**Motorised camera slider, 60 cm, with a wired hand controller**

**Who it is for**
- Public broadcasters and university media units, whose one-person crews film interviews, products and time-lapse.
- They buy by tender, keep equipment for years and repair it themselves.

**What it must do**
- Move a camera along 500 mm of travel on a 60 cm rail, at up to 50 mm/s.
- Carry 3 kg level and on slopes to 45 degrees, and 2 kg upright.
- Let the camera dip no more than 1 mm along the travel with 3 kg aboard, on the floor or on one tripod under the middle.
- Keep the camera where it is when the power is off, also upright.
- Run 1.4 hours at full load, about 11 W, from one NP-F550 pack (7.4 V, 2,200 mAh, 70.8 x 38.4 x 20.5 mm).
- Trigger the camera through a 2.5 mm jack.

**What it must fit**
- Tripods, stands and camera heads with 1/4-20 and 3/8-16 threads. Supports attach at the middle and at both ends.
- Tripod platforms up to 80 mm across, with the camera free to pass over them.
- Floors that are uneven by 5 mm.

**Limits**
- Fits a bag 800 mm long, with the controller unplugged.
- At most 2 kg with controller and battery.
- Controller lead at least 1 m.
- Dry use, up to 35 °C.
- Crews change wearing parts with hand tools and leave the motor in place.

**Making and price**
- 1,500 a year.
- The maker is a small machining workshop. Dedicated tooling must pay for itself within two years, and assembly is by hand.
- Tender price at most €450 without battery.

---

## What a slope asks of the drive

I allow 0.25 kg for the moving carriage and 2.4 N for friction and speeding up, both estimates. Upright with 2 kg, the pull is 2.25 x 9.81 + 2.4 = 24.5 N. At 45 degrees with 3 kg it is 3.25 x 9.81 x 0.707 + 2.4 = 24.9 N. The two cases are nearly equal, so one drive serves both. 3 kg upright would need 34.3 N.

## A belt, not a screw

A screw with 2 mm lead would hold the camera by itself, but 50 mm/s means 1,500 rpm. A stepper with 0.4 N m at 2.1 A peak generates about 0.19 V per rad/s, so it would produce 30 V against a 7.4 V pack. An 8 mm lead would still use up the whole pack voltage.

An HTD 3M belt on a 16-tooth pulley moves 48 mm a turn. Full speed is then 62.5 rpm and costs only 1.2 V. The pitch radius is 7.64 mm, so 0.32 N m, which the motor gives at 80% of its 1.5 A, holds 42 N. I count on 35 N when running, which puts the worst slope at 71%. No gearbox is needed, which helps the price.

A 20-tooth pulley would need the full current for the same pull. Warm, that takes 2 x 1.5² x 2.7 + 1.2 = 13.4 W, and the pack's 16.3 Wh would last at most 1.2 hours.

The motor is a NEMA 17, 42 mm square and 34 mm long, with magnets between its stator teeth. A plain one gives a fifth less torque: at 1.2 A, 28 N against 24.9 N is too little reserve, and at the full 1.5 A the pack would again last at most 1.2 hours.

## One rail that a tripod can hold in the middle

Two steel rods are the obvious guide. To stay under 1 mm of dip they must be 10 mm thick. They then weigh 0.74 kg and still offer no place for a tripod in the middle.

I choose one flat aluminium rail, 48 mm wide and 12 mm thick, with a round 9 mm bead along each edge. It weighs about 0.61 kg. Its second moment of area is about 4,400 mm⁴, so 32 N in the middle of the 608 mm between the feet bends it 32 x 608³ / (48 x 69,000 x 4,400) = 0.5 mm. On a central tripod, with the carriage 256 mm out, it dips 0.6 mm. Tripod threads go straight through the solid core, at the middle and near both ends.

## Belt beside the rail, motor beyond it

A belt under the rail would lie where the tripod platform goes. I put it 48.5 mm to one side, in an upright loop. The price is a twist on the carriage of 24.9 x 48.5 = 1,210 N mm, or 19 N across rollers 64 mm apart.

The motor with its cover takes 43 mm of length. Inside the end plates it would cut the travel from 512 to 469 mm, which is too short. It therefore sits outside, crosswise, and the slider becomes 685 mm long.

The motor's plate meets the end plate edge-on, with two M4 screws and two dowels. At the other end a bought toothed idler runs in a window in its end plate. It has 20 teeth, to leave room for its bearings, so the belt's upper run drops 9.55 - 7.64 = 1.9 mm toward the motor, a slope of 2 degrees at most.

## Four rollers and one adjustment

The 86 mm square carriage plate rides on four acetal rollers, 20 mm across. Their round grooves hold the beads sideways and up and down. Each roller has two 7 x 11 x 3 mm bearings. The two on the belt side stand on hexagon bushes with 0.5 mm of eccentricity, which take up the play.

The rollers' screws and washers end 0.6 mm above the rail's underside, so the unloaded carriage clears a flat platform. The limit on width is the belt's lower run, 45.5 mm from the centre.

## Closing and tightening the belt

An open belt can be changed without removing the idler or the motor. Two toothed jaws with four grooves each clamp its ends under a block on the carriage. An M3 screw draws one jaw toward the other, with 4 mm of take-up. I plan 30 N in each run. Near the motor the short run can lose almost the whole pull, so at 24.9 N about 5 N stays in it; a 42 N peak would slacken it, so the belt must be shown not to jump teeth there. Pulley and idler see at most about 2 x 30 + 42 = 100 N.

## Keeping the camera up without power

The belt can be driven backwards, so an unpowered motor lets the camera fall. A power-off brake would cure that, but it draws current through every run and adds a bought unit. The price and the battery decided for a hand lock, but that can't catch a camera when power fails in a run.

A knurled knob turns an M4 screw with a nylon pad against the near bead. A firm 0.3 N m gives 0.3 / (0.2 x 0.004) = 375 N of thrust. With friction near 0.25 that holds about 90 N, against 23 N needed.

## Controller, lead and heat

Only the camera's shutter cable moves with the carriage. The motor's leads end inside a small cap beside the motor, at a latching four-pin mini XLR socket. A 1.1 m lead joins it to the controller.

The controller is 120 x 62 x 22 mm, with the battery in an NP-F holder on its back. It holds the display, five keys, the power switch, the shutter jack and the stepper driver, which isn't drawn yet. The driver is set to 1.2 A, or 1.7 A peak. At full speed the warm motor circuit then needs 1.7 A x 2.7 ohm + 1.2 V = 5.8 V. Runs end at 6.8 V, before the pack's own protection can cut the power. The driver loses at most 1.7 W. Ground planes in the board and vents in both shells must carry that off.

## Where the tooling money goes

Five things need their own tool: the rail's extrusion die, the foot mould, two shell moulds and the keypad mould. These shapes would cost far more cut singly. The other metal pieces suit the workshop's own machines: plates and blocks are milled from 6061, and bushes, rings and screws are turned. Casting dies for the end plates would add two tools for 1,500 of each, so I leave them out.

The shells are ABS with 2.2 mm walls and 1.5 degrees of draft. The rail is 6063, which extrudes well, and its bead bores come out at tapping size.

## Assembly and repair

1. Build up the carriage with its rollers, belt block and lock.
2. Slide it onto the rail and set the eccentrics.
3. Screw on both end plates, then fit the idler and the finished motor unit.
4. Lay in the belt, close the jaws and tighten.
5. Screw on the pulley housing, then the feet with their lock rings.

For a new belt, two housing screws and the jaws come off. A roller comes out after its one screw is removed from below.

## Check against the brief

The changes asked for below aren't in the model that follows yet. The brake under "Power off" holds up the release, because a falling camera can hurt someone.

- **Travel:** met, 512 mm (500 asked).
- **Speed and payload:** to be tested. The pull is 24.9 N of 35 N, but the supplier must confirm the motor's torque and that its shaft takes 100 N of belt pull. This size is usually rated for about 30 N; if this one is too, it needs a longer shaft and an outer bearing in the housing.
- **Dip:** to be tested. The load alone bends the rail 0.6 mm at worst; rollers, joints, the motor's overhanging weight and the tripod's give add to it and must be summed first.
- **Power off:** missed for a sudden failure. With the lock closed the camera should stay, to be tested over hours, as nylon creeps. If power fails in an upright run, it falls. A spring-applied brake on the motor's shaft, released only by current, must hold it there with well over 23 N x 7.64 mm = 0.18 N m on the 16-tooth pulley. It costs a bought unit, a motor whose shaft also comes out at the rear, two more wires in the lead, six-pin plugs and sockets instead of four-pin ones, and some battery power. Which brake does this, and how it sits behind the motor beside the lead's plug, has still to be worked out.
- **Run time and power:** to be tested. Warm, the two winding circuits lose 2 x 1.2² x 2.7 = 7.8 W. With 1.2 W of lifting that makes 9.0 W, and 16.3 Wh lasts up to 1.8 hours, less what is left in the pack at 6.8 V. Level work at 70% of that current takes less than half. For 1.4 hours the brake may take at most 16.3 / 1.4 - 9.0 = 2.6 W, less the display's share and what is left in the pack, so a full run must be timed with the brake fitted.
- **Shutter jack and threads:** threads met, 1/4-20 and 3/8-16 on rail and carriage. The 2.5 mm jack is there; triggering must be tested once its circuit is drawn.
- **Tripod platform:** width met, passage to be tested. At the middle it may be up to 90 mm across if centred. At the ends the threads stand 45 and 65 mm from the end plates, which leaves an 80 mm platform at least 5 mm free. At 20 and 40 mm it wouldn't fit at the first and would touch the plate at the second. Under the carriage the clearance is only 0.6 mm, less what loaded rollers give, so a soft pad must not bulge up beside the rail. A tripod screw must stand less than 2 mm above the rail.
- **Uneven floor:** met, 6 mm of foot travel for 5 mm.
- **Length:** met, 685 mm (bag 800).
- **Mass:** 1.78 kg estimated, to be weighed with the brake, for which 0.22 kg is left.
- **Lead:** met, 1.1 m (at least 1).
- **35 °C:** to be tested. I estimate at most 91 °C at the driver, which shuts down at 143 °C.
- **Repair:** met. Belt, rollers, idler and lock pad come off with hand tools; the motor stays.
- **Price and tooling:** not costed. Quotes must be set against €450 without battery, and tool costs against two years' savings. The direct belt and milled plates serve them; the brake adds to the price.

Also open: the end plates are hard stops without bumpers or switches, and position rests on counted steps. A miscount can stall the motor there and drop an upright camera, so end switches or stall detection must be added. There is no emergency stop; the buyer has yet to say whether the power switch will do once the brake is fitted. In the idler end plate, one foot hole's drill point ends 1.4 mm from the axle's counterbore, so its depth must be held.

design.py (build123d, millimetres) builds the pieces and their assembly, and ends with product, the parts list, where each made piece names the folder of its shop programs. Its other words: bodies: what moves as one, the first standing still; joins: how the copies of a body hold; joints: a tree, each at 0 in the pose drawn; after: joints that move first; holds_by: the pair that keeps a setting, or hand, or load; lifted: off the floor for this move; stops: copies that meet at the end of a range; couples: gears, screws, belts and cables; cables: drawn only; order: each copy with the way it comes from, and how far; show: about six seconds of the product at work; beside: lies by the product; in_place: wound, tied or threaded where it sits; carries: the load of its use; yearly: how many are made in a year; spec: the ratings, loads, sizes and flows of such a product; drives: what moves each axis; tools: tool points with their payload. Part 1 of 3:

FILE: design.py
"""Motorised camera slider, 60 cm: a belt-driven carriage on an extruded rail, with its wired hand controller."""
import math

from build123d import *


# Threads as (major diameter, pitch, tap drill, clearance hole)
M2_5 = (2.5, 0.45, 2.05, 2.9)
M3 = (3, 0.5, 2.5, 3.4)
M4 = (4, 0.7, 3.3, 4.5)
M5 = (5, 0.8, 4.2, 5.5)
M10_FINE = (10, 0.75, 9.2, 10.2)
UNC_QUARTER = (6.35, 1.27, 5.1, 6.6)  # 1/4-20 UNC tripod thread, ISO 1222
UNC_THREE_EIGHTHS = (9.525, 1.5875, 8, 10)  # 3/8-16 UNC tripod thread, ISO 1222
LEAD_IN = 0.3
EDGE_BREAK = 0.4
M3_COUNTERBORE, M3_COUNTERSINK, M4_COUNTERBORE, M4_COUNTERSINK, M5_COUNTERSINK = 6, 6.72, 7.5, 8.96, 11.2
KNURL_PITCH, KNURL_DEPTH = 1, 0.15

# Heights above the floor
AXIS_Z = 45  # motor and idler
RAIL_Z = 48.5
CARRIAGE_Z = 59.5  # underside of the plate

# Rail
RAIL_LENGTH, RAIL_THICK, WEB_WIDTH, WEB_CHAMFER = 600, 12, 30, 1
BEAD_D, BEAD_Y, NECK_THICK, NECK_R = 9, 19.5, 6, 0.5
TOP_GROOVE_WIDTH, GROOVE_DEPTH = 1.2, 0.5
UNDER_GROOVES = ((6.5, 1), (10, 2))  # place and width
VOID_Y, VOID_WIDTH, VOID_HEIGHT, VOID_R = 10, 5.5, 7.5, 1.5
RAIL_TAP_DEPTH = 13
MOUNT_INSET, MOUNT_PITCH, MIDDLE_PITCH = 45, 20, 15  # the inset leaves an 80 mm tripod platform 5 mm free

# End plates; heights count from the motor's axis
END_THICK, END_HEIGHT, END_HALF = 10, 42, 68
END_TOP_NEAR, END_TOP_FAR, END_KNEE, END_R = -44, 62, -5, 3
ARCH_HALF, ARCH_RISE = 54, 3.5
SEAT_DEPTH, SEAT_PLAY, SEAT_R = 1, 0.2, 1.6
WINDOW_R = 2
END_WINDOWS = (  # centres of the corner radii
    ((-17, 15.8), (0, 14), (17, 15.8)),
    ((4, -7), (4, -12), (17, -12.5), (21, -7)),
    ((-4, -7), (-21, -7), (-17, -12.5), (-4, -12)),
    ((-31, 15.5), (-41, 15.5), (-31, 4)),
    ((-31, -6.5), (-46, 10.5), (-54, 2), (-54, -14.5), (-31, -13)),
)
BELT_WINDOW_WIDTH, BELT_WINDOW_HEIGHT = 11.2, 25
END_INNER_X = RAIL_LENGTH / 2 - SEAT_DEPTH
END_MID_X = END_INNER_X + END_THICK / 2
END_OUTER_X = END_INNER_X + END_THICK
RAIL_RISE = RAIL_Z - AXIS_Z
RAIL_MOUNTS = {
    UNC_THREE_EIGHTHS: (MOUNT_INSET - END_INNER_X, -MIDDLE_PITCH / 2, END_INNER_X - MOUNT_INSET),
    UNC_QUARTER: (MOUNT_INSET + MOUNT_PITCH - END_INNER_X, MIDDLE_PITCH / 2, END_INNER_X - MOUNT_INSET - MOUNT_PITCH),
}

# Feet
FOOT_Y, BALL_D, BALL_TOP = 61, 19, 18.5
RING_D, RING_THICK, RING_HUB_D, RING_HUB = 19, 4, 9, 1
STEM_LENGTH, STEM_HEAD_Z, STEM_FLATS, STEM_HEAD = 25, 11, 8, 3.5  # ISO 4017 M5 bolt
FOOT_TAP_DEPTH, FOOT_TRAVEL = 13.3, 6
RING_Z = AXIS_Z - END_HEIGHT / 2 - RING_HUB - RING_THICK

# HTD 3M belt, its 16-tooth pulley and the 20-tooth idler
BELT_Y, BELT_WIDTH, BELT_PITCH = 48.5, 6, 3
BELT_BACK, TOOTH_HEIGHT, TOOTH_R, CORD_OFFSET = 1.2, 1.2, 0.85, 0.38
PULLEY_TEETH, IDLER_TEETH = 16, 20
PULLEY_R = PULLEY_TEETH * BELT_PITCH / (2 * math.pi) - CORD_OFFSET
IDLER_R = IDLER_TEETH * BELT_PITCH / (2 * math.pi) - CORD_OFFSET
BELT_BEND = 18 * BELT_PITCH  # the upper run slopes this far from the motor's axis, just clear of the carriage
PULLEY_FLANGE_D, IDLER_FLANGE_D, FLANGE_THICK, TREAD_WIDTH = 18, 22.5, 1, 7
HUB_D, HUB_LENGTH, SET_SCREW_INSET = 14, 7, 2.5
WHEEL_WIDTH = TREAD_WIDTH + 2 * FLANGE_THICK
BELT_TOP_Z = AXIS_Z + IDLER_R + BELT_BACK

# The rollers' MR117ZZ bearings and the bushes that carry them
BEARING_BORE, BEARING_D, BEARING_WIDTH, INNER_RING_D, OUTER_RING_BORE = 7, 11, 3, 8.3, 10
JOURNAL_D, SHOULDER_D, BUSH_BORE = 6.98, 8.2, 4.1
BEARING_RIB, RIB_BORE, SPACER_D, SPACER_BORE = 1, 10, 9, 7.1
BEARING_STACK = 2 * BEARING_WIDTH + BEARING_RIB

# The idler's own two MR126ZZ bearings, its bushes and its axle
IDLER_BORE, IDLER_RACE_D, IDLER_SHIELD_D = 6, 7.7, 10.4
IDLER_JOURNAL_D, IDLER_SHOULDER_D, IDLER_BUSH_FLANGE, CLAMP_GAP = 5.98, 7.6, 1, 0.1
IDLER_JOURNAL = WHEEL_WIDTH / 2 - CLAMP_GAP
AXLE_HEAD_Y, AXLE_LENGTH, AXLE_TAP_DEPTH = 59, 25, 10.2
AXLE_THREAD_Y = BELT_Y - BELT_WINDOW_WIDTH / 2

# NEMA 17 stepper; along its axis the mounting face is 0
MOTOR_FACE_Y, MOTOR_WIDTH, MOTOR_LENGTH = 31.5, 42, 34
FRONT_BELL, REAR_BELL, BELL_CHAMFER, STACK_CHAMFER, LAMINATION_PITCH = 8.5, 9.5, 3.5, 7, 2
MOTOR_HOLES, MOTOR_HOLE_DEPTH, PILOT_D, PILOT_HEIGHT = 31, 5, 22, 2
SHAFT_D, SHAFT_LENGTH, SHAFT_FLAT, FLAT_LENGTH = 5, 22, 0.5, 17
ROTOR_D, AIR_GAP, MOTOR_BEARING_D, MOTOR_BEARING_WIDTH, REAR_EYE_D, REAR_WALL = 22, 0.2, 16, 5, 9.5, 1
TIE_SCREW_LENGTH, TIE_HEAD_SINK = 25, 1.5

# Motor plate, pulley housing and socket cap, about the motor's axis
UNIT_LENGTH, UNIT_R, MOTOR_PLATE_THICK, HOUSING_DEPTH = 43, 2, 7, 23.5
EAR_REACH, EAR_WIDTH, EAR_ROOT, EAR_R = 39, 23, 28, 12
PILOT_BORE, PULLEY_ROOM_D, BELT_WAY_WIDTH, PULLEY_ROOM_DEPTH = 22.05, 24, 22.6, 16
MOTOR_SCREW_SINK, HEAD_RECESS, CAP_SCREW_SINK, HOUSING_SCREW_SINK, HOUSING_SCREW_Y = 1.2, 2.2, 3.2, 4.7, 16.5
UNIT_SCREW_Z, UNIT_SCREW_SINK, UNIT_TAP_DEPTH = 9.5, 4.2, 7.4
DOWEL_D, DOWEL_LENGTH, DOWEL_Z = 3, 12, 3
DOWEL_PRESS_D, DOWEL_PRESS_DEPTH, DOWEL_SLIP_D, DOWEL_SLIP_DEPTH = 2.98, 6, 3.03, 7
CAP_GAP, CAP_WALL, CAP_FRONT, CAP_BACK, CAP_ROOM_R = 0.4, 2, 3, 7, 3.2
CAP_SCREW_X, CAP_SCREW_Y = 30.5, 6
UNIT_SCREW_Y = MOTOR_FACE_Y + MOTOR_PLATE_THICK / 2
UNIT_SCREWS = [(UNIT_SCREW_Y, z) for z in (-UNIT_SCREW_Z, UNIT_SCREW_Z)]
DOWEL_PLACES = [(UNIT_SCREW_Y, z) for z in (-DOWEL_Z, DOWEL_Z)]
MOTOR_X = END_OUTER_X + UNIT_LENGTH / 2
BELT_SPAN = MOTOR_X + END_MID_X

# Four-pin mini XLR sockets and plugs, one pair at each end of the motor lead; the socket's mouth is 0
SOCKET_X, NUT_D, NUT_THICK, NUT_SLOT, SOCKET_BORE, SOCKET_DEPTH = 29.5, 12.5, 2, 1, 7.6, 9
SOCKET_FLANGE_D, SOCKET_FLANGE, SOCKET_FLAT, SOCKET_LENGTH, SOCKET_FOOT_D, SOCKET_FOOT = 12, 1.5, 4.3, 12.5, 7, 2.5
SOCKET_PIN_PITCH, SOCKET_PIN_D, SOCKET_PIN_HOLE, SOCKET_TAIL, KEY_SIZE = 2.8, 0.8, 1.1, 2.5, 1
PLUG_D, PLUG_BODY, PLUG_BOOT, PLUG_PLAY, PLUG_GRIP, LEAD_D = 10.5, 22, 14, 0.1, 0.03, 4
LATCH_WIDTH, LATCH_THICK, LATCH_ROOT, LATCH_SLIT, BARB_DEPTH, BARB_LENGTH, BARB_HEIGHT = 2, 0.6, 12, 0.3, 2, 2, 0.5

# The board behind the motor socket and its JST XH header for the motor's leads, about the socket's axis
LINK_BACK, LINK_FRONT, LINK_WIDTH, LINK_THICK, LINK_R = -8.1, 4.5, 13, 1.2, 1
WINDING_HEADER, WINDING_PIN_X, WINDING_PLUG_LENGTH, WINDING_PLUG_PROUD = (5.75, 12.4, 7), -4.7, 7.75, 2.8
WINDING_X = LINK_BACK + WINDING_HEADER[0] / 2

# Carriage plate
CARRIAGE_X = -20.5
CARRIAGE_SIZE, CARRIAGE_THICK, CARRIAGE_WAIST, ROLLER_PITCH, ACCESSORY_PITCH = 86, 8, 76, 64, 35
LEVEL_D, LEVEL_HEIGHT, LEVEL_PLAY = 10, 6, 0.1
STUD_PROUD, ADAPTER_SEAT_D, ADAPTER_SEAT_DEPTH = 5.5, 11.5, 1.5
STUD_HEAD_D, STUD_HEAD, STUD_RELIEF_D, STUD_RELIEF, STUD_SLOT = 11.5, 3, 4.8, 2, 1.5
BLIND_M3_DEPTH = 5.3
CARRIAGE_TOP = CARRIAGE_Z + CARRIAGE_THICK

# Rollers
ROLLER_D, ROLLER_HEIGHT, ROLLER_GROOVE_R = 20, 9, 4.6
ROLLER_ROOT_R = ROLLER_PITCH / 2 - BEAD_Y - BEAD_D / 2
ROLLER_SEAT_D = 10.95
COLLAR_D, COLLAR_FLATS, SHOULDER_LENGTH, ECCENTRICITY = 10, 10, 1.5, 0.5
WASHER_D, WASHER_THICK, WASHER_NECK, WASHER_BORE, JOURNAL_SHORT = 9.8, 1.9, 0.4, 5.6, 0.6
COLLAR_LENGTH = CARRIAGE_Z - RAIL_Z - BEARING_STACK / 2
JOURNAL_LENGTH = BEARING_STACK - JOURNAL_SHORT

# Belt block and jaws; y counts from the rail's centre
BLOCK_LENGTH, BLOCK_OUTER_Y, BLOCK_TOP, BLOCK_R = 35, 60, 6, 1.5
TONGUE_Y, TONGUE_THICK, TONGUE_CORNER, TONGUE_SCREW_X, TONGUE_SCREW_Y = 36, 7.5, 5.5, 9, 39.5
JAW_INNER_Y, JAW_HEEL_Y, JAW_X, JAW_LENGTH, JAW_HEIGHT, JAW_SCREW_Y = 44.5, 52, 10.5, 13, 9, 56
JAW_TEETH, JAW_GROOVE, JAW_SLACK, JAW_TAKE_UP, JAW_PLAY, TENSION_DROP, JAW_TAP_DEPTH = 4, 2, 2, 4, 0.1, 5.8, 6
BLOCK_UNDER = BELT_TOP_Z - CARRIAGE_Z

# Carriage lock
LOCK_WIDTH, LOCK_DEPTH, LOCK_HEIGHT, LOCK_R, LOCK_SCREW_X = 22, 14, 16, 2, 6
LOCK_SEAT = 0.5
KNOB_D, KNOB_LENGTH, KNOB_NECK_D, KNOB_NECK, KNOB_Y = 11.5, 15.5, 8.5, 2.5, -48
KNOB_BORE, KNOB_BORE_DEPTH, SHANK_D, SHANK_LENGTH = 3, 10, 3.03, 9
CUP_D, CUP_BORE, CUP_DEPTH, LOCK_RELIEF_D, LOCK_RELIEF, TIP_D, TIP_LENGTH = 7, 5, 2, 3.1, 2, 5.09, 2.8
LOCK_GAP = M4[1]
LOCK_Y = (LOCK_DEPTH - CARRIAGE_SIZE) / 2
TIP_Y = -BEAD_Y - BEAD_D / 2 - LOCK_GAP - TIP_LENGTH
LOCK_STEM = LOCK_Y + LOCK_DEPTH / 2 + LOCK_GAP - KNOB_Y
CUP_LENGTH = TIP_Y + CUP_DEPTH - KNOB_Y - LOCK_STEM

# Hand controller; z = 0 is its back
CONTROLLER_X, CONTROLLER_Y, LEAD_SWING = 205, 150, 72
SHELL_LENGTH, SHELL_WIDTH, SHELL_HEIGHT, SHELL_R, SHELL_EDGE_R, WALL, DRAFT = 120, 62, 22.2, 8, 3, 2.2, 1.5
PARTING, LIP, LIP_HEIGHT, LIP_PLAY = 7, 1, 1.5, 0.2
BOSS_X, BOSS_Y, BOSS_D, BOSS_PILOT, PILOT_DRAFT, RIB, ROOT_R = 48, 22, 4.4, 1.65, 0.55, 1.2, 0.5
BOSS_MOUTH_D, BOSS_MOUTH_DEPTH = 2.3, 4  # the step stiffens the core pin and guides the screw
POST_D, POST_WELL_D, POST_SEAT, SCREW_CLEARANCE, SUPPORT_D, SUPPORT_Y = 7.6, 4.8, 3.4, 2.7, 2.4, 6
BOARD_BACK, BOARD_FRONT, BOARD_WIDTH, BOARD_THICK, BOARD_R = -52.5, 57.3, 56, 1.6, 6
DISPLAY_X, DISPLAY_SIZE, DISPLAY_LIFT, DISPLAY_BOARD, GLASS_SIZE, GLASS_THICK = -23, (33.5, 35.4), 9, 1.2, (23, 34.5), 1.5
WINDOW_SIZE, WINDOW_THICK, WINDOW_CORNER, WINDOW_LEDGE, WINDOW_PLAY = (26, 38), 1, 3.5, 3, 0.3
KEYPAD_X, KEY_PITCH, KEY_D, KEY_PROUD, KEY_PLAY = 13, 11, 6, 1.5, 0.25
MAT_SIZE, MAT_THICK, MAT_R, MAT_LEG_D, MAT_LEG_PITCH, PLUNGER_D, PLUNGER_LIFT = 32, 1.2, 4, 4, 24, 3.5, 5.3
LEAD_Y, LEAD_SOCKET_LENGTH, LEAD_SOCKET_WIDTH, LEAD_SOCKET_HEIGHT = 6, 14, 12, 11.6  # right-angle mini XLR socket
JACK_Y, JACK_SIZE, JACK_NOSE_D, JACK_BORE = -11, (9.5, 6, 5), 4.2, 2.5  # 2.5 mm three-pole shutter jack
SWITCH_LENGTH, SWITCH_DEPTH, SWITCH_HEIGHT, SLIDER_SIZE, SLIDER_LENGTH, SWITCH_THROW = 12.7, 6.6, 6.4, 3.8, 5, 2.4
HEADER_X, HEADER_DEPTH, HEADER_WIDTH, HEADER_HEIGHT, HEADER_WALL, CONTACT_PITCH = -51, 7, 7.4, 6.1, 0.8, 2.5  # JST XH
LEAD_LEG_INSET, LEAD_LEG_PITCH, LEAD_LEG_HOLE, SWITCH_PIN_Y, SWITCH_PITCH, SWITCH_PIN_HOLE = 6.5, 8, 2, -23, 4.7, 1.5
NOTCH_PLAY = 0.4
FRONT_VENT_X, BACK_VENT_X, VENT_COUNT, VENT_PITCH, VENT_LENGTH, VENT_WIDTH = 37.5, 48, 3, 4.5, 24, 1.8
BATTERY_LENGTH, BATTERY_WIDTH, BATTERY_HEIGHT, BATTERY_PIN_D, BATTERY_PIN_Y = 70.8, 38.4, 20.5, 3, 15  # NP-F550 pack
DOCK_LENGTH, DOCK_WIDTH, DOCK_BASE, DOCK_WALL, DOCK_END, DOCK_SCREW_X = 82, 46, 5, 7, 5, 20
DOCK_BOSS_X, DOCK_BOSS_HEIGHT, DOCK_THREAD, CATCH_THICK, BATTERY_LANE = -33, 1.5, 3.6, 1.5, 4.5
PLUG_WAY, PLUG_WAY_R, PLUG_WAY_PLAY = (10, 9), 1.5, 0.15  # passes the battery's JST XH plug, 7.3 x 5.7
CEILING = SHELL_HEIGHT - WALL
BOARD_Z = PARTING - BOARD_THICK
BOSSES = [(x, y) for x in (-BOSS_X, BOSS_X) for y in (-BOSS_Y, BOSS_Y)]
KEYS = [(KEYPAD_X + x * KEY_PITCH, y * KEY_PITCH) for x, y in ((0, 0), (-1, 0), (1, 0), (0, -1), (0, 1))]

BOTTOM = (Align.CENTER, Align.CENTER, Align.MIN)
TOP = (Align.CENTER, Align.CENTER, Align.MAX)


def face_at(origin, outward):
    """The place of a hole's mouth, its z pointing out of the metal."""
    return Plane(origin, z_dir=outward).location


def plain_holes(mouths, d, depth):
    with Locations(*mouths):
        Cylinder(d / 2, depth, align=TOP, mode=Mode.SUBTRACT)


def countersinks(mouths, d, depth=None):
    depth = depth or d / 4
    with Locations(*mouths):
        Cone(d / 2 - depth, d / 2, depth, align=TOP, mode=Mode.SUBTRACT)


def led_holes(mouths, d, depth):
    """Holes with a lead-in chamfer."""
    plain_holes(mouths, d, depth)
    countersinks(mouths, d + 2 * LEAD_IN, 2 * LEAD_IN)


def pilot_depth(thread, depth):
    """How deep the tap drill goes under a blind thread."""
    return depth + 1.6 * thread[1]


def blind_threads(mouths, thread, depth):
    led_holes(mouths, thread[0], depth)
    plain_holes(mouths, thread[2], pilot_depth(thread, depth))


def end_edges(part):
    """The outer edges of a prism's top and bottom."""
    faces = part.faces().filter_by(Plane.XY).sort_by(Axis.Z)
    return faces[0].outer_wire().edges() + faces[-1].outer_wire().edges()


def turned(*outline):
    """A half section through (radius, height) corners, to revolve about Z."""
    with BuildSketch(Plane.XZ) as section:
        Polygon(*outline, align=None)
    return section.sketch


def straight_knurl(d, z, length):
    """Vee grooves round a rim of d, upward from z."""
    with BuildSketch(Plane.XY.offset(z)) as grooves:
        with PolarLocations(d / 2, round(math.pi * d / KNURL_PITCH)):
            RegularPolygon(KNURL_DEPTH, 4)
    extrude(grooves.sketch, length, mode=Mode.SUBTRACT)


# ---------------------------------------------------------------- frame


def rail_section():
    with BuildSketch() as section:
        Rectangle(WEB_WIDTH, RAIL_THICK)
        chamfer(section.vertices(), WEB_CHAMFER)
        Rectangle(2 * BEAD_Y, NECK_THICK)
        with GridLocations(2 * BEAD_Y, 0, 2, 1):
            Circle(BEAD_D / 2)
        fillet([v for v in section.vertices() if abs(abs(v.Y) - NECK_THICK / 2) < 0.01], NECK_R)
        with GridLocations(2 * BEAD_Y, 0, 2, 1):
            Circle(M5[2] / 2, mode=Mode.SUBTRACT)
        with GridLocations(2 * VOID_Y, 0, 2, 1):
            RectangleRounded(VOID_WIDTH, VOID_HEIGHT, VOID_R, mode=Mode.SUBTRACT)
        with Locations((0, RAIL_THICK / 2)):
            Rectangle(TOP_GROOVE_WIDTH, 2 * GROOVE_DEPTH, mode=Mode.SUBTRACT)
        for y, width in UNDER_GROOVES:
            with Locations((-y, -RAIL_THICK / 2), (y, -RAIL_THICK / 2)):
                Rectangle(width, 2 * GROOVE_DEPTH, mode=Mode.SUBTRACT)
    return section.sketch


def make_rail():
    with BuildPart() as rail:
        extrude(Plane.YZ * rail_section(), RAIL_LENGTH / 2, both=True)
        for thread, places in RAIL_MOUNTS.items():
            for side in (1, -1):
                led_holes([face_at((x, 0, side * RAIL_THICK / 2), (0, 0, side)) for x in places], thread[0], RAIL_THICK)
        ports = [face_at((end * RAIL_LENGTH / 2, y, 0), (end, 0, 0)) for end in (-1, 1) for y in (-BEAD_Y, BEAD_Y)]
        led_holes(ports, M5[0], RAIL_TAP_DEPTH)
    return rail.part


def end_outline():
    top = END_HEIGHT / 2
    with BuildSketch() as outline:
        with BuildLine():
            Polyline((ARCH_HALF, -top), (END_HALF, -top), (END_TOP_FAR, top), (END_TOP_NEAR, top),
                     (-END_HALF, END_KNEE), (-END_HALF, -top), (-ARCH_HALF, -top))
            ThreePointArc((-ARCH_HALF, -top), (0, ARCH_RISE - top), (ARCH_HALF, -top))
        make_face()
        fillet([v for v in outline.vertices() if v.Y > -top + 1], END_R)
        fillet([v for v in outline.vertices() if v.Y < -top + 1 and abs(v.X) > ARCH_HALF + 1], END_R / 3)
    return outline.sketch


def end_windows():
    with BuildSketch() as windows:
        for corners in END_WINDOWS:
            add(offset(Polygon(*corners, align=None, mode=Mode.PRIVATE), WINDOW_R, mode=Mode.PRIVATE))
        with Locations((BELT_Y, 0)):
            RectangleRounded(BELT_WINDOW_WIDTH, BELT_WINDOW_HEIGHT, WINDOW_R)
    return windows.sketch


def web_seat():
    with BuildSketch() as seat:
        with Locations((0, RAIL_RISE)):
            RectangleRounded(WEB_WIDTH + 2 * SEAT_PLAY, RAIL_THICK + 2 * SEAT_PLAY, SEAT_R)
    return seat.sketch


def bead_seat():
    with BuildSketch() as seat:
        with Locations((0, RAIL_RISE)):
            SlotCenterToCenter(2 * BEAD_Y, BEAD_D + 2 * SEAT_PLAY)
    return seat.sketch


def end_plate(inward):
    """What both end plates share. The plate lies flat about z = 0, and inward is the side that takes the rail."""
    half = END_THICK / 2
    with BuildPart() as plate:
        extrude(end_outline(), half, both=True)
        chamfer(end_edges(plate), EDGE_BREAK)
        extrude(end_windows(), half, both=True, mode=Mode.SUBTRACT)
        for seat in (web_seat(), bead_seat()):
            extrude(Pos(Z=inward * half) * seat, SEAT_DEPTH, both=True, mode=Mode.SUBTRACT)
        screws = [face_at((y, RAIL_RISE, -inward * half), (0, 0, -inward)) for y in (-BEAD_Y, BEAD_Y)]
        plain_holes(screws, M5[3], END_THICK)
        countersinks(screws, M5_COUNTERSINK)
        blind_threads([face_at((y, -END_HEIGHT / 2, 0), (0, -1, 0)) for y in (-FOOT_Y, FOOT_Y)], M5, FOOT_TAP_DEPTH)
    return plate.part


def make_idler_end_plate():
    with BuildPart() as plate:
        add(end_plate(1))
        axle = [face_at((END_HALF, 0, 0), (1, 0, 0))]
        plain_holes(axle, M4_COUNTERBORE, END_HALF - AXLE_HEAD_Y)
        plain_holes(axle, BUSH_BORE, END_HALF - BELT_Y)
        plain_holes([face_at((AXLE_THREAD_Y, 0, 0), (1, 0, 0))], M4[0], AXLE_TAP_DEPTH)
        plain_holes([face_at((AXLE_THREAD_Y, 0, 0), (1, 0, 0))], M4[2], pilot_depth(M4, AXLE_TAP_DEPTH))
    return plate.part


def make_motor_end_plate():
    with BuildPart() as plate:
        add(end_plate(-1))
        led_holes([Pos(y, z, END_THICK / 2) for y, z in UNIT_SCREWS], M4[3], END_THICK)
        plain_holes([face_at((y, z, -END_THICK / 2), (0, 0, -1)) for y, z in UNIT_SCREWS], M4_COUNTERBORE, UNIT_SCREW_SINK)
        led_holes([Pos(y, z, END_THICK / 2) for y, z in DOWEL_PLACES], DOWEL_PRESS_D, DOWEL_PRESS_DEPTH)
    return plate.part


def make_foot_stem():
    """ISO 4017 hexagon bolt."""
    with BuildPart() as bolt:
        with BuildSketch():
            RegularPolygon(STEM_FLATS / 2, 6, major_radius=False)
        extrude(amount=STEM_HEAD)
        Cylinder(M5[0] / 2, STEM_LENGTH, align=TOP)
        chamfer(bolt.edges().sort_by(Axis.Z)[0], 0.6)
    return bolt.part


def stem_in_foot():
    return Pos(Z=STEM_HEAD_Z) * Rot(180, 0, 0) * make_foot_stem()


def make_ball_foot():
    stem = stem_in_foot()
    with BuildPart() as foot:
        Sphere(BALL_D / 2, align=BOTTOM)
        split(bisect_by=Plane.XY.offset(BALL_TOP), keep=Keep.BOTTOM)
        add(stem, mode=Mode.SUBTRACT)
    return foot.part


def make_lock_ring():
    with BuildPart() as ring:
        Cylinder(RING_D / 2, RING_THICK, align=BOTTOM)
        chamfer(end_edges(ring), EDGE_BREAK)
        straight_knurl(RING_D, 0, RING_THICK)
        Cylinder(RING_HUB_D / 2, RING_THICK + RING_HUB, align=BOTTOM)
        Hole(M5[0] / 2)
        countersinks([Pos(Z=RING_THICK + RING_HUB), face_at((0, 0, 0), (0, 0, -1))], M5[0] + 2 * LEAD_IN)
    return ring.part


# ---------------------------------------------------------------- belt drive


def make_bearing_inner():
    with BuildPart() as ring:
        Cylinder(INNER_RING_D / 2, BEARING_WIDTH)
        Hole(BEARING_BORE / 2)
    return ring.part


def make_bearing_outer():
    """The outer ring with its shields."""
    # Balls and cage are left out
    with BuildPart() as ring:
        Cylinder(BEARING_D / 2, BEARING_WIDTH)
        chamfer(end_edges(ring), 0.1)
        Hole(INNER_RING_D / 2 + 0.15)
        plain_holes([face_at((0, 0, side * BEARING_WIDTH / 2), (0, 0, side)) for side in (-1, 1)], OUTER_RING_BORE, 0.3)
    return ring.part


def make_bearing_spacer():
    with BuildPart() as spacer:
        Cylinder(SPACER_D / 2, BEARING_RIB)
        Hole(SPACER_BORE / 2)
    return spacer.part


def toothed_wheel(teeth, r, flange_d):
    """The teeth and both flanges of the pulley or the idler."""
    with BuildPart() as wheel:
        with BuildSketch():
            Circle(r)
            with PolarLocations(r - TOOTH_HEIGHT + TOOTH_R, teeth):
                Circle(TOOTH_R + 0.1, mode=Mode.SUBTRACT)
        extrude(amount=TREAD_WIDTH / 2, both=True)
        with Locations((0, 0, (FLANGE_THICK - WHEEL_WIDTH) / 2), (0, 0, (WHEEL_WIDTH - FLANGE_THICK) / 2)):
            Cylinder(flange_d / 2, FLANGE_THICK)
    return wheel.part


def make_idler():
    """The toothed wheel with its bearings' outer rings and shields."""
    with BuildPart() as idler:
        add(toothed_wheel(IDLER_TEETH, IDLER_R, IDLER_FLANGE_D))
        Hole(IDLER_RACE_D / 2 + 0.15)
        plain_holes([face_at((0, 0, side * WHEEL_WIDTH / 2), (0, 0, side)) for side in (-1, 1)], IDLER_SHIELD_D, 0.3)
    return idler.part


def make_idler_race():
    # Both inner rings and the shim between them are one solid
    with BuildPart() as race:
        Cylinder(IDLER_RACE_D / 2, WHEEL_WIDTH)
        Hole(IDLER_BORE / 2)
    return race.part


def make_idler_bush():
    with BuildPart() as bush:
        Cylinder(IDLER_JOURNAL_D / 2, IDLER_JOURNAL, align=TOP)
        chamfer(bush.edges().sort_by(Axis.Z)[0], LEAD_IN)
        Cylinder(IDLER_SHOULDER_D / 2, IDLER_BUSH_FLANGE, align=BOTTOM)
        led_holes([Pos(Z=IDLER_BUSH_FLANGE)], BUSH_BORE, IDLER_BUSH_FLANGE + IDLER_JOURNAL)
    return bush.part


def belt_teeth():
    """The belt's toothed side, once round from the bottom of the pulley: lower run, idler, upper run, pulley."""
    rise, count = IDLER_R - PULLEY_R, int(BELT_SPAN / BELT_PITCH)
    teeth = [Pos(-k * BELT_PITCH, PULLEY_R + rise * k * BELT_PITCH / BELT_SPAN) * Rot(Z=90) for k in range(1, count + 1)]
    teeth += [Pos(-BELT_SPAN, 0) * Rot(Z=90 + (k + 0.5) * 360 / IDLER_TEETH) * Pos(IDLER_R, 0) for k in range(IDLER_TEETH // 2)]
    teeth += [Pos(-k * BELT_PITCH, -PULLEY_R - rise * min(1, k * BELT_PITCH / BELT_BEND)) * Rot(Z=-90) for k in range(count, 0, -1)]
    teeth += [Rot(Z=k * 360 / PULLEY_TEETH - 90) * Pos(PULLEY_R, 0) for k in range(PULLEY_TEETH // 2 + 1)]
    flanks = [[(tooth * Pos(r, w)).position for r, w in ((0, -TOOTH_R), (-TOOTH_HEIGHT, 0), (0, TOOTH_R))] for tooth in teeth]
    return Wire([edge for this, following in zip(flanks, flanks[1:] + flanks[:1])
                 for edge in (Edge.make_three_point_arc(*this), Edge.make_line(this[2], following[0]))])


def make_belt():
    """The belt lies in XY round the pulley at the origin and the idler at -x; its upper run is at -y."""
    # It is an open length whose ends lie two teeth apart between the jaws; here it is a closed loop,
    # with the upper run as it lies when the carriage stands at the motor end
    small, large = PULLEY_R + BELT_BACK, IDLER_R + BELT_BACK
    with BuildSketch() as back:
        with BuildLine():
            ThreePointArc((0, -small), (small, 0), (0, small))
            Line((0, small), (-BELT_SPAN, large))
            ThreePointArc((-BELT_SPAN, large), (-BELT_SPAN - large, 0), (-BELT_SPAN, -large))
            Polyline((-BELT_SPAN, -large), (-BELT_BEND, -large), (0, -small))
        make_face()
    section = Face(back.sketch.wire(), [belt_teeth()])
    with BuildPart() as belt:
        extrude(Pos(Z=-BELT_WIDTH / 2) * section, BELT_WIDTH, dir=(0, 0, 1), clean=False)
    return belt.part


def make_drive_pulley():
    set_screw_z = -WHEEL_WIDTH / 2 - SET_SCREW_INSET
    with BuildPart() as pulley:
        add(toothed_wheel(PULLEY_TEETH, PULLEY_R, PULLEY_FLANGE_D))
        with Locations((0, 0, -WHEEL_WIDTH / 2)):
            Cylinder(HUB_D / 2, HUB_LENGTH, align=TOP)
        led_holes([face_at((0, 0, -WHEEL_WIDTH / 2 - HUB_LENGTH), (0, 0, -1))], SHAFT_D + 0.02, WHEEL_WIDTH + HUB_LENGTH)
        plain_holes([face_at((HUB_D / 2, 0, set_screw_z), (1, 0, 0)), face_at((0, -HUB_D / 2, set_screw_z), (0, -1, 0))], M3[0], HUB_D / 2)
    return pulley.part


def motor_holes(z, outward=1):
    return [face_at((x * MOTOR_HOLES / 2, y * MOTOR_HOLES / 2, z), (0, 0, outward)) for x in (-1, 1) for y in (-1, 1)]


def make_motor_stator():
    """Front bell, lamination stack and rear bell."""
    # The three and their windings are one solid, and every fourth lamination has a line
    stack = MOTOR_LENGTH - FRONT_BELL - REAR_BELL
    with BuildPart() as stator:
        for top, length, corner in ((0, FRONT_BELL, BELL_CHAMFER), (-FRONT_BELL, stack, STACK_CHAMFER), (-FRONT_BELL - stack, REAR_BELL, BELL_CHAMFER)):
            with BuildSketch(Plane.XY.offset(top)) as square:
                Rectangle(MOTOR_WIDTH, MOTOR_WIDTH)
                chamfer(square.vertices(), corner)
            extrude(amount=-length)
        chamfer(end_edges(stator), LEAD_IN)
        for k in range(round(stack / LAMINATION_PITCH) + 1):
            width = 0.2 if 0 < k * LAMINATION_PITCH < stack else 0.4
            with BuildSketch(Plane.XY.offset(-FRONT_BELL - k * LAMINATION_PITCH)):
                Rectangle(MOTOR_WIDTH, MOTOR_WIDTH)
                Rectangle(MOTOR_WIDTH - width, MOTOR_WIDTH - width, mode=Mode.SUBTRACT)
            extrude(amount=width / 2, both=True, mode=Mode.SUBTRACT)
        Cylinder(PILOT_D / 2, PILOT_HEIGHT, align=BOTTOM)
        chamfer(stator.edges().sort_by(Axis.Z)[-1], LEAD_IN)
        Hole(REAR_EYE_D / 2)
        plain_holes([Pos()], MOTOR_BEARING_D, MOTOR_LENGTH - REAR_WALL)
        plain_holes([Pos(Z=-MOTOR_BEARING_WIDTH)], ROTOR_D + 2 * AIR_GAP, MOTOR_LENGTH - REAR_WALL - 2 * MOTOR_BEARING_WIDTH)
        plain_holes(motor_holes(0), M3[0], MOTOR_LENGTH)
        plain_holes(motor_holes(-MOTOR_LENGTH, -1), M3_COUNTERBORE, TIE_HEAD_SINK)
    return stator.part


def make_motor_rotor():
    drum = MOTOR_LENGTH - REAR_WALL - 2 * MOTOR_BEARING_WIDTH
    with BuildPart() as rotor:
        with Locations((0, 0, REAR_WALL / 2 - MOTOR_LENGTH)):
            Cylinder(SHAFT_D / 2, MOTOR_LENGTH - REAR_WALL / 2 + SHAFT_LENGTH, align=BOTTOM)
        chamfer(end_edges(rotor), LEAD_IN)
        with Locations((0, 0, -MOTOR_BEARING_WIDTH - drum / 2)):
            Cylinder(SHAFT_D / 2 + 1, drum - 0.1)
            Cylinder(ROTOR_D / 2, MOTOR_LENGTH - FRONT_BELL - REAR_BELL)
        with Locations((SHAFT_D - SHAFT_FLAT, 0, SHAFT_LENGTH)):
            Box(SHAFT_D, SHAFT_D, FLAT_LENGTH, align=TOP, mode=Mode.SUBTRACT)
    return rotor.part


def make_motor_bearing():
    with BuildPart() as bearing:
        Cylinder(MOTOR_BEARING_D / 2, MOTOR_BEARING_WIDTH, align=TOP)
        Hole(SHAFT_D / 2 + 0.02)
    return bearing.part


def motor_plate_outline():
    x, y, ear = UNIT_LENGTH / 2, END_HEIGHT / 2, EAR_WIDTH / 2
    with BuildSketch() as outline:
        Polygon((-x, -y), (x, -y), (EAR_ROOT, -ear), (EAR_REACH, -ear), (EAR_REACH, ear), (EAR_ROOT, ear), (x, y), (-x, y), align=None)
        fillet([v for v in outline.vertices() if abs(v.X - EAR_ROOT) > 0.01], UNIT_R)
        fillet([v for v in outline.vertices() if abs(v.X - EAR_ROOT) < 0.01], EAR_R)
    return outline.sketch


UNIT_THREADS = [(-UNIT_LENGTH / 2, z, y - MOTOR_FACE_Y) for y, z in UNIT_SCREWS]
UNIT_DOWELS = [(-UNIT_LENGTH / 2, z, y - MOTOR_FACE_Y) for y, z in DOWEL_PLACES]
HOUSING_SCREWS = [(0, y) for y in (-HOUSING_SCREW_Y, HOUSING_SCREW_Y)]
CAP_SCREWS = [(CAP_SCREW_X, y) for y in (-CAP_SCREW_Y, CAP_SCREW_Y)]


def make_motor_plate():
    """The motor's bracket: its edge is dowelled and screwed to the end plate."""
    cap_screws = [Pos(x, y, MOTOR_PLATE_THICK) for x, y in CAP_SCREWS]
    with BuildPart() as plate:
        extrude(motor_plate_outline(), MOTOR_PLATE_THICK)
        chamfer(end_edges(plate), LEAD_IN)
        led_holes([face_at((0, 0, 0), (0, 0, -1))], PILOT_BORE, MOTOR_PLATE_THICK)
        plain_holes(motor_holes(MOTOR_PLATE_THICK) + cap_screws, M3[3], MOTOR_PLATE_THICK)
        plain_holes(motor_holes(MOTOR_PLATE_THICK), M3_COUNTERBORE, MOTOR_SCREW_SINK)
        plain_holes(cap_screws, M3_COUNTERBORE, CAP_SCREW_SINK)
        led_holes([Pos(x, y, MOTOR_PLATE_THICK) for x, y in HOUSING_SCREWS], M3[0], MOTOR_PLATE_THICK)
        blind_threads([face_at(place, (-1, 0, 0)) for place in UNIT_THREADS], M4, UNIT_TAP_DEPTH)
        led_holes([face_at(place, (-1, 0, 0)) for place in UNIT_DOWELS], DOWEL_SLIP_D, DOWEL_SLIP_DEPTH)
    return plate.part


def belt_way():
    with BuildSketch() as way_in:
        with Locations((-UNIT_LENGTH / 2, 0)):
            SlotCenterToCenter(UNIT_LENGTH, BELT_WAY_WIDTH)
    return way_in.sketch


def housing_outline():
    """It ends with the motor, clear of the end plate."""
    with BuildSketch() as outline:
        with Locations(((UNIT_LENGTH - MOTOR_WIDTH) / 4, 0)):
            RectangleRounded((UNIT_LENGTH + MOTOR_WIDTH) / 2, END_HEIGHT, UNIT_R)
    return outline.sketch


def make_pulley_housing():
    """A cover that goes on over the tensioned belt; the heads of the motor's screws locate it."""
    screws = [Pos(x, y, HOUSING_DEPTH) for x, y in HOUSING_SCREWS]
    with BuildPart() as housing:
        extrude(housing_outline(), HOUSING_DEPTH)
        chamfer(end_edges(housing), LEAD_IN)
        extrude(belt_way(), PULLEY_ROOM_DEPTH, mode=Mode.SUBTRACT)
        plain_holes([face_at((0, 0, 0), (0, 0, -1))], PULLEY_ROOM_D, PULLEY_ROOM_DEPTH)
        led_holes(motor_holes(0, -1), M3_COUNTERBORE, HEAD_RECESS)
        plain_holes(screws, M3[3], HOUSING_DEPTH)
        plain_holes(screws, M3_COUNTERBORE, HOUSING_SCREW_SINK)
    return housing.part


CAP_X = MOTOR_WIDTH / 2 + CAP_GAP
CAP_ROOM = (MOTOR_LENGTH - CAP_FRONT - CAP_BACK, EAR_WIDTH - 2 * CAP_WALL)
CAP_ROOM_DEPTH = EAR_REACH - CAP_WALL - CAP_X
CAP_ROOM_Z = -CAP_BACK - CAP_ROOM[0] / 2


def cap_outline():
    with BuildSketch() as outline:
        with Locations((CAP_X, 0)):
            Rectangle(EAR_REACH - CAP_X, EAR_WIDTH, align=(Align.MIN, Align.CENTER))
        fillet(outline.vertices().group_by(Axis.X)[-1], UNIT_R)
    return outline.sketch


def cap_room():
    with BuildSketch(Plane((CAP_X, 0, CAP_ROOM_Z), x_dir=(0, 0, 1), z_dir=(1, 0, 0))) as room:
        RectangleRounded(*CAP_ROOM, CAP_ROOM_R)
    return room.sketch


def socket_hole():
    """Its flat clocks the socket's key and keeps the socket from turning."""
    with BuildSketch() as hole:
        with Locations((SOCKET_X, 0)):
            Circle(M10_FINE[3] / 2)
        split(bisect_by=Plane.YZ.offset(SOCKET_X + SOCKET_FLAT + PLUG_PLAY), keep=Keep.BOTTOM)
        fillet([v for v in hole.vertices() if v.X > SOCKET_X], SEAT_R)
    return hole.sketch


def make_socket_cap():
    with BuildPart() as cap:
        extrude(cap_outline(), -MOTOR_LENGTH)
        extrude(cap_room(), CAP_ROOM_DEPTH, mode=Mode.SUBTRACT)
        extrude(Pos(Z=-MOTOR_LENGTH) * socket_hole(), CAP_FRONT, dir=(0, 0, 1), mode=Mode.SUBTRACT)
        led_holes([Pos(x, y) for x, y in CAP_SCREWS], M3[0], CAP_BACK)
    return cap.part


def xlr_mouth():
    """The room in a mini XLR socket, round its pins and key, with the recess for the plug's latch."""
    with BuildPart() as room:
        Cylinder(SOCKET_BORE / 2, SOCKET_DEPTH, align=TOP)
        Cone(SOCKET_BORE / 2, SOCKET_BORE / 2 + LEAD_IN, LEAD_IN, align=TOP)
        with Locations((0, -SOCKET_BORE / 2, PLUG_PLAY - BARB_DEPTH)):
            Box(LATCH_WIDTH + 2 * PLUG_PLAY, 2 * BARB_HEIGHT, BARB_LENGTH + 2 * PLUG_PLAY, align=TOP)
        with Locations((0, 0, -SOCKET_DEPTH / 3)):
            with GridLocations(SOCKET_PIN_PITCH, SOCKET_PIN_PITCH, 2, 2):
                Cylinder(SOCKET_PIN_D / 2, SOCKET_DEPTH, align=TOP, mode=Mode.SUBTRACT)
        with Locations((SOCKET_BORE / 2, 0, 0)):
            Box(KEY_SIZE, KEY_SIZE, SOCKET_DEPTH, align=TOP, mode=Mode.SUBTRACT)
    return room.part


def make_motor_socket():
    """Rear-mounted panel socket with a flat on its thread and four board pins."""
    mouth, neck = xlr_mouth(), NUT_THICK + CAP_FRONT
    with BuildPart() as socket:
        Cylinder(M10_FINE[0] / 2, SOCKET_LENGTH - SOCKET_FOOT, align=TOP)
        chamfer(end_edges(socket), LEAD_IN)
        with Locations((SOCKET_FLAT, 0, 0)):
            Box(NUT_D, NUT_D, neck, align=(Align.MIN, Align.CENTER, Align.MAX), mode=Mode.SUBTRACT)
        with Locations((0, 0, -neck)):
            Cylinder(SOCKET_FLANGE_D / 2, SOCKET_FLANGE, align=TOP)
        Cylinder(SOCKET_FOOT_D / 2, SOCKET_LENGTH, align=TOP)
        with GridLocations(SOCKET_PIN_PITCH, SOCKET_PIN_PITCH, 2, 2):
            Cylinder(SOCKET_PIN_D / 2, SOCKET_LENGTH + SOCKET_TAIL, align=TOP)
        add(mouth, mode=Mode.SUBTRACT)
    return socket.part


def make_socket_nut():
    """Slotted ring nut; its front is z = 0."""
    with BuildPart() as nut:
        Cylinder(NUT_D / 2, NUT_THICK, align=TOP)
        chamfer(end_edges(nut), LEAD_IN)
        Hole(M10_FINE[0] / 2)
        Box(NUT_SLOT, NUT_D, NUT_SLOT / 2, align=TOP, mode=Mode.SUBTRACT)
    return nut.part


def make_xlr_plug():
    """Latching mini XLR plug, about the socket's mouth; the button presses the barbed tongue in."""
    nose, r, nose_r = SOCKET_DEPTH - 1, PLUG_D / 2, (SOCKET_BORE - PLUG_PLAY) / 2
    tip, inward = -BARB_DEPTH - BARB_LENGTH, (Align.CENTER, Align.MIN, Align.MAX)
    with BuildPart() as plug:
        Cylinder(nose_r, nose, align=TOP)
        Cylinder(r, PLUG_BODY, align=BOTTOM)
        chamfer(end_edges(plug), LEAD_IN)
        with Locations((0, 0, PLUG_BODY)):
            Cone(r - 1, LEAD_D / 2 + 0.6, PLUG_BOOT, align=BOTTOM)
        with Locations((0, 0, -nose)):
            with GridLocations(SOCKET_PIN_PITCH, SOCKET_PIN_PITCH, 2, 2):
                Cylinder(SOCKET_PIN_D / 2, nose - 2, align=BOTTOM, mode=Mode.SUBTRACT)
        with Locations((SOCKET_BORE / 2, 0, 0)):
            Box(KEY_SIZE + 2 * PLUG_PLAY, KEY_SIZE + 2 * PLUG_PLAY, nose, align=TOP, mode=Mode.SUBTRACT)
        with Locations((0, -r, LATCH_ROOT)):
            Box(LATCH_WIDTH + 2 * LATCH_SLIT, r - nose_r + 2 * LATCH_THICK + LATCH_SLIT, LATCH_ROOT - tip + LATCH_SLIT, align=inward, mode=Mode.SUBTRACT)
        face, back = LATCH_SLIT - nose_r, LATCH_SLIT - nose_r + LATCH_THICK
        with BuildSketch(Plane.YZ):
            Polygon((back, tip), (back, LATCH_ROOT), (face, LATCH_ROOT), (face, -BARB_DEPTH), (-nose_r - BARB_HEIGHT + PLUG_PLAY, -BARB_DEPTH), (face, tip), align=None)
        extrude(amount=LATCH_WIDTH / 2, both=True)
        with Locations(face_at((0, face, LATCH_ROOT / 3), (0, -1, 0))):
            Cylinder(LATCH_WIDTH / 2, r - nose_r + 1.5, align=BOTTOM)
    return plug.part


def link_outline():
    with BuildSketch() as outline:
        with Locations(((LINK_BACK + LINK_FRONT) / 2, 0)):
            RectangleRounded(LINK_FRONT - LINK_BACK, LINK_WIDTH, LINK_R)
    return outline.sketch


def make_socket_board():
    """The socket stands under it, the header on top."""
    with BuildPart() as board:
        extrude(link_outline(), LINK_THICK)
        with GridLocations(SOCKET_PIN_PITCH, SOCKET_PIN_PITCH, 2, 2):
            Hole(SOCKET_PIN_HOLE / 2)
    return board.part


WINDING_MOUTH = (WINDING_HEADER[0] - 2 * HEADER_WALL, WINDING_HEADER[1] - 2 * HEADER_WALL)
WINDING_SEAT = WINDING_HEADER[2] + WINDING_PLUG_PROUD - WINDING_PLUG_LENGTH


def make_winding_header():
    with BuildPart() as header:
        Box(*WINDING_HEADER, align=BOTTOM)
        with Locations((0, 0, WINDING_SEAT)):
            Box(*WINDING_MOUTH, WINDING_PLUG_LENGTH, align=BOTTOM, mode=Mode.SUBTRACT)
            with GridLocations(0, 3 * CONTACT_PITCH, 1, 2):
                Box(WINDING_HEADER[0], 1.2, WINDING_PLUG_LENGTH, align=(Align.MIN, Align.CENTER, Align.MIN), mode=Mode.SUBTRACT)
    return header.part


def make_winding_plug():
    """Two ribs key it in the header's slots."""
    with BuildPart() as plug:
        with Locations((0, 0, WINDING_SEAT)):
            Box(WINDING_MOUTH[0] + PLUG_GRIP, WINDING_MOUTH[1] + PLUG_GRIP, WINDING_PLUG_LENGTH, align=BOTTOM)
            with GridLocations(0, 3 * CONTACT_PITCH, 1, 2):
                Box(WINDING_HEADER[0] / 2, 1, WINDING_PLUG_LENGTH, align=(Align.MIN, Align.CENTER, Align.MIN))
    return plug.part


# ---------------------------------------------------------------- carriage


def carriage_outline():
    half, c = CARRIAGE_SIZE / 2, ROLLER_PITCH / 2
    corner, inset = half - c, CARRIAGE_WAIST / 2 - c
    waist_r = (inset**2 + c**2 - corner**2) / (2 * (corner - inset))
    lean = math.asin(c / (waist_r + corner))
    x, y = c + corner * math.cos(lean), c - corner * math.sin(lean)
    with BuildSketch() as outline:
        with BuildLine():
            for s in (1, -1):
                RadiusArc((s * c, -s * half), (s * x, -s * y), -corner)
                ThreePointArc((s * x, -s * y), (s * CARRIAGE_WAIST / 2, 0), (s * x, s * y))
                RadiusArc((s * x, s * y), (s * c, s * half), -corner)
                Line((s * c, s * half), (-s * c, s * half))
        make_face()
    return outline.sketch


def lock_seat():
    with BuildSketch() as seat:
        with Locations((0, -CARRIAGE_SIZE / 2)):
            RectangleRounded(LOCK_WIDTH + 2 * SEAT_PLAY, 2 * (LOCK_DEPTH + SEAT_PLAY), LOCK_R + SEAT_PLAY)
    return seat.sketch


ROLLER_PLACES = [(x * ROLLER_PITCH / 2, y * ROLLER_PITCH / 2) for y in (-1, 1) for x in (-1, 1)]
CARRIAGE_THREADS = {
    M4: ROLLER_PLACES,
    UNC_QUARTER: [(-s * ACCESSORY_PITCH / 2, s * ROLLER_PITCH / 2) for s in (-1, 1)],
    UNC_THREE_EIGHTHS: [(s * ACCESSORY_PITCH / 2, s * ROLLER_PITCH / 2) for s in (-1, 1)],
}
LEVEL_PLACE = (0, ROLLER_PITCH / 2)
TONGUE_SCREWS = [(x, TONGUE_SCREW_Y) for x in (-TONGUE_SCREW_X, TONGUE_SCREW_X)]
LOCK_SCREWS = [(x, LOCK_Y) for x in (-LOCK_SCREW_X, LOCK_SCREW_X)]


def make_carriage_plate():
    with BuildPart() as plate:
        extrude(carriage_outline(), CARRIAGE_THICK)
        chamfer(end_edges(plate), EDGE_BREAK)
        for thread, places in CARRIAGE_THREADS.items():
            led_holes([Pos(x, y, CARRIAGE_THICK) for x, y in places], thread[0], CARRIAGE_THICK)
            countersinks([face_at((x, y, 0), (0, 0, -1)) for x, y in places], thread[0] + 2 * LEAD_IN)
        led_holes([face_at((0, 0, 0), (0, 0, -1))], UNC_QUARTER[0], CARRIAGE_THICK)
        led_holes([Pos(Z=CARRIAGE_THICK)], ADAPTER_SEAT_D, ADAPTER_SEAT_DEPTH)
        led_holes([Pos(*LEVEL_PLACE, CARRIAGE_THICK)], LEVEL_D + LEVEL_PLAY, LEVEL_HEIGHT)
        extrude(lock_seat(), LOCK_SEAT, mode=Mode.SUBTRACT)
        blind_threads([face_at((x, y, 0), (0, 0, -1)) for x, y in TONGUE_SCREWS], M3, BLIND_M3_DEPTH)
        blind_threads([face_at((x, y, LOCK_SEAT), (0, 0, -1)) for x, y in LOCK_SCREWS], M3, BLIND_M3_DEPTH - LOCK_SEAT)
    return plate.part


STUD_LENGTH = CARRIAGE_THICK + STUD_PROUD
STUD_CHAMFER = 0.8


def make_camera_stud():
    with BuildPart() as stud:
        Cylinder(STUD_HEAD_D / 2, STUD_HEAD, align=TOP)
        chamfer(end_edges(stud), LEAD_IN)
        Cylinder(STUD_RELIEF_D / 2, STUD_RELIEF, align=BOTTOM)
        with Locations((0, 0, STUD_RELIEF)):
            Cylinder(UNC_QUARTER[0] / 2, STUD_LENGTH - STUD_RELIEF, align=BOTTOM)
        chamfer(stud.edges().sort_by(Axis.Z)[-1], STUD_CHAMFER)
        with Locations((0, 0, -STUD_HEAD)):
            Box(STUD_HEAD_D, STUD_SLOT, STUD_SLOT, align=BOTTOM, mode=Mode.SUBTRACT)
    return stud.part


ADAPTER_LENGTH = ADAPTER_SEAT_DEPTH + STUD_PROUD


def make_stud_adapter():
    with BuildPart() as adapter:
        Cylinder(UNC_THREE_EIGHTHS[0] / 2, ADAPTER_LENGTH, align=BOTTOM)
        chamfer(end_edges(adapter), 0.6)
        Hole(UNC_QUARTER[0] / 2)
        with Locations((0, 0, ADAPTER_LENGTH)):
            Box(UNC_THREE_EIGHTHS[0], 1, 0.8, align=TOP, mode=Mode.SUBTRACT)
    return adapter.part

def make_bubble_level():
    with BuildPart() as level:
        Cylinder(LEVEL_D / 2, LEVEL_HEIGHT, align=TOP)
        chamfer(end_edges(level), LEAD_IN)
        with BuildSketch():
            Circle(2.3)
            Circle(2, mode=Mode.SUBTRACT)
        extrude(amount=-0.2, mode=Mode.SUBTRACT)
    return level.part


def make_roller():
    with BuildPart() as roller:
        Cylinder(ROLLER_D / 2, ROLLER_HEIGHT)
        chamfer(end_edges(roller), LEAD_IN)
        Torus(ROLLER_ROOT_R + ROLLER_GROOVE_R, ROLLER_GROOVE_R, mode=Mode.SUBTRACT)
        Hole(RIB_BORE / 2)
        led_holes([face_at((0, 0, side * ROLLER_HEIGHT / 2), (0, 0, side)) for side in (-1, 1)], ROLLER_SEAT_D, (ROLLER_HEIGHT - BEARING_RIB) / 2)
    return roller.part


def roller_journal():
    """The bearings' journal and shoulder, under a collar whose top is z = 0."""
    end, r = -COLLAR_LENGTH - JOURNAL_LENGTH, JOURNAL_D / 2
    return turned((0, end), (r - LEAD_IN, end), (r, end + LEAD_IN), (r, -COLLAR_LENGTH), (SHOULDER_D / 2, -COLLAR_LENGTH), (SHOULDER_D / 2, 0), (0, 0))


def make_plain_bush():
    with BuildPart() as bush:
        Cylinder(COLLAR_D / 2, COLLAR_LENGTH - SHOULDER_LENGTH, align=TOP)
        revolve(roller_journal(), Axis.Z)
        led_holes([face_at((0, 0, -COLLAR_LENGTH - JOURNAL_LENGTH), (0, 0, -1))], BUSH_BORE, COLLAR_LENGTH + JOURNAL_LENGTH)
    return bush.part


def collar_hexagon():
    with BuildSketch() as hexagon:
        RegularPolygon(COLLAR_FLATS / 2, 6, major_radius=False)
    return hexagon.sketch


def make_eccentric_bush():
    with BuildPart() as bush:
        extrude(collar_hexagon(), SHOULDER_LENGTH - COLLAR_LENGTH)
        revolve(roller_journal(), Axis.Z)
        led_holes([Pos(ECCENTRICITY, 0)], BUSH_BORE, COLLAR_LENGTH + JOURNAL_LENGTH)
    return bush.part


WASHER_CONE = WASHER_NECK + (WASHER_D - SHOULDER_D) / 2


def make_roller_washer():
    """Its neck, at z = 0, bears on the lower bearing's inner ring only; the screw's head sinks into it, above the rail's underside."""
    with BuildPart() as washer:
        revolve(turned((0, 0), (SHOULDER_D / 2, 0), (SHOULDER_D / 2, -WASHER_NECK), (WASHER_D / 2, -WASHER_CONE), (WASHER_D / 2, -WASHER_THICK), (0, -WASHER_THICK)), Axis.Z)
        Hole(WASHER_BORE / 2)
        countersinks([face_at((0, 0, -WASHER_THICK), (0, 0, -1))], M4_COUNTERSINK)
    return washer.part


JAW_SCREWS = [(x, JAW_SCREW_Y) for x in (-JAW_X, JAW_X - (JAW_TAKE_UP - JAW_SLACK) / 2)]


def belt_block_outline():
    with BuildSketch() as outline:
        with Locations((0, (TONGUE_Y + BLOCK_OUTER_Y) / 2)):
            Rectangle(BLOCK_LENGTH, BLOCK_OUTER_Y - TONGUE_Y)
        chamfer(outline.vertices().group_by(Axis.Y)[0], TONGUE_CORNER)
        fillet(outline.vertices(), BLOCK_R)
    return outline.sketch


def make_belt_block():
    """z = 0 bears on the carriage plate's underside."""
    with BuildPart() as block:
        extrude(Pos(Z=-TONGUE_THICK) * belt_block_outline(), TONGUE_THICK + BLOCK_TOP)
        chamfer(end_edges(block), LEAD_IN)
        with Locations((0, CARRIAGE_SIZE / 2, 0)):
            Box(BLOCK_LENGTH, BLOCK_LENGTH, BLOCK_TOP, align=(Align.CENTER, Align.MAX, Align.MIN), mode=Mode.SUBTRACT)
        with Locations((0, JAW_INNER_Y, BLOCK_UNDER)):
            Box(BLOCK_LENGTH, BLOCK_LENGTH, TONGUE_THICK, align=(Align.CENTER, Align.MIN, Align.MAX), mode=Mode.SUBTRACT)
        led_holes([face_at((x, y, -TONGUE_THICK), (0, 0, -1)) for x, y in TONGUE_SCREWS], M3[3], TONGUE_THICK)
        blind_threads([face_at((x, y, BLOCK_UNDER), (0, 0, -1)) for x, y in JAW_SCREWS], M3, JAW_TAP_DEPTH)
    return block.part


JAW_FLOOR = BELT_BACK + TOOTH_HEIGHT + 0.1
JAW_GROOVES = [(k - (JAW_TEETH - 1) / 2) * BELT_PITCH for k in range(JAW_TEETH)]


def jaw_outline():
    with BuildSketch() as outline:
        with Locations((0, JAW_INNER_Y + JAW_PLAY)):
            Rectangle(JAW_LENGTH, BLOCK_OUTER_Y - JAW_INNER_Y - JAW_PLAY, align=(Align.CENTER, Align.MIN))
        fillet(outline.vertices().group_by(Axis.Y)[-1], BLOCK_R)
    return outline.sketch


def jaw():
    """A toothed jaw; its heel bears on the belt block at z = 0."""
    with BuildPart() as blank:
        extrude(jaw_outline(), -JAW_HEIGHT)
        with Locations((0, JAW_HEEL_Y, 0)):
            Box(JAW_LENGTH, JAW_LENGTH, BELT_BACK, align=(Align.CENTER, Align.MAX, Align.MAX), mode=Mode.SUBTRACT)
        with BuildSketch():
            with Locations(*[(x, JAW_HEEL_Y - JAW_LENGTH / 2) for x in JAW_GROOVES]):
                SlotCenterToCenter(JAW_LENGTH, JAW_GROOVE, rotation=90)
        extrude(amount=-JAW_FLOOR, mode=Mode.SUBTRACT)
    return blank.part


def make_fixed_jaw():
    with BuildPart() as part:
        add(jaw())
        plain_holes([Pos(0, JAW_SCREW_Y)], M3[3], JAW_HEIGHT)
        led_holes([face_at((JAW_LENGTH / 2, BELT_Y, -TENSION_DROP), (1, 0, 0))], M3[0], JAW_LENGTH)
    return part.part


def jaw_slot():
    with BuildSketch() as slot:
        with Locations((0, JAW_SCREW_Y)):
            SlotCenterToCenter(JAW_SLACK + JAW_TAKE_UP, M3[3])
    return slot.sketch
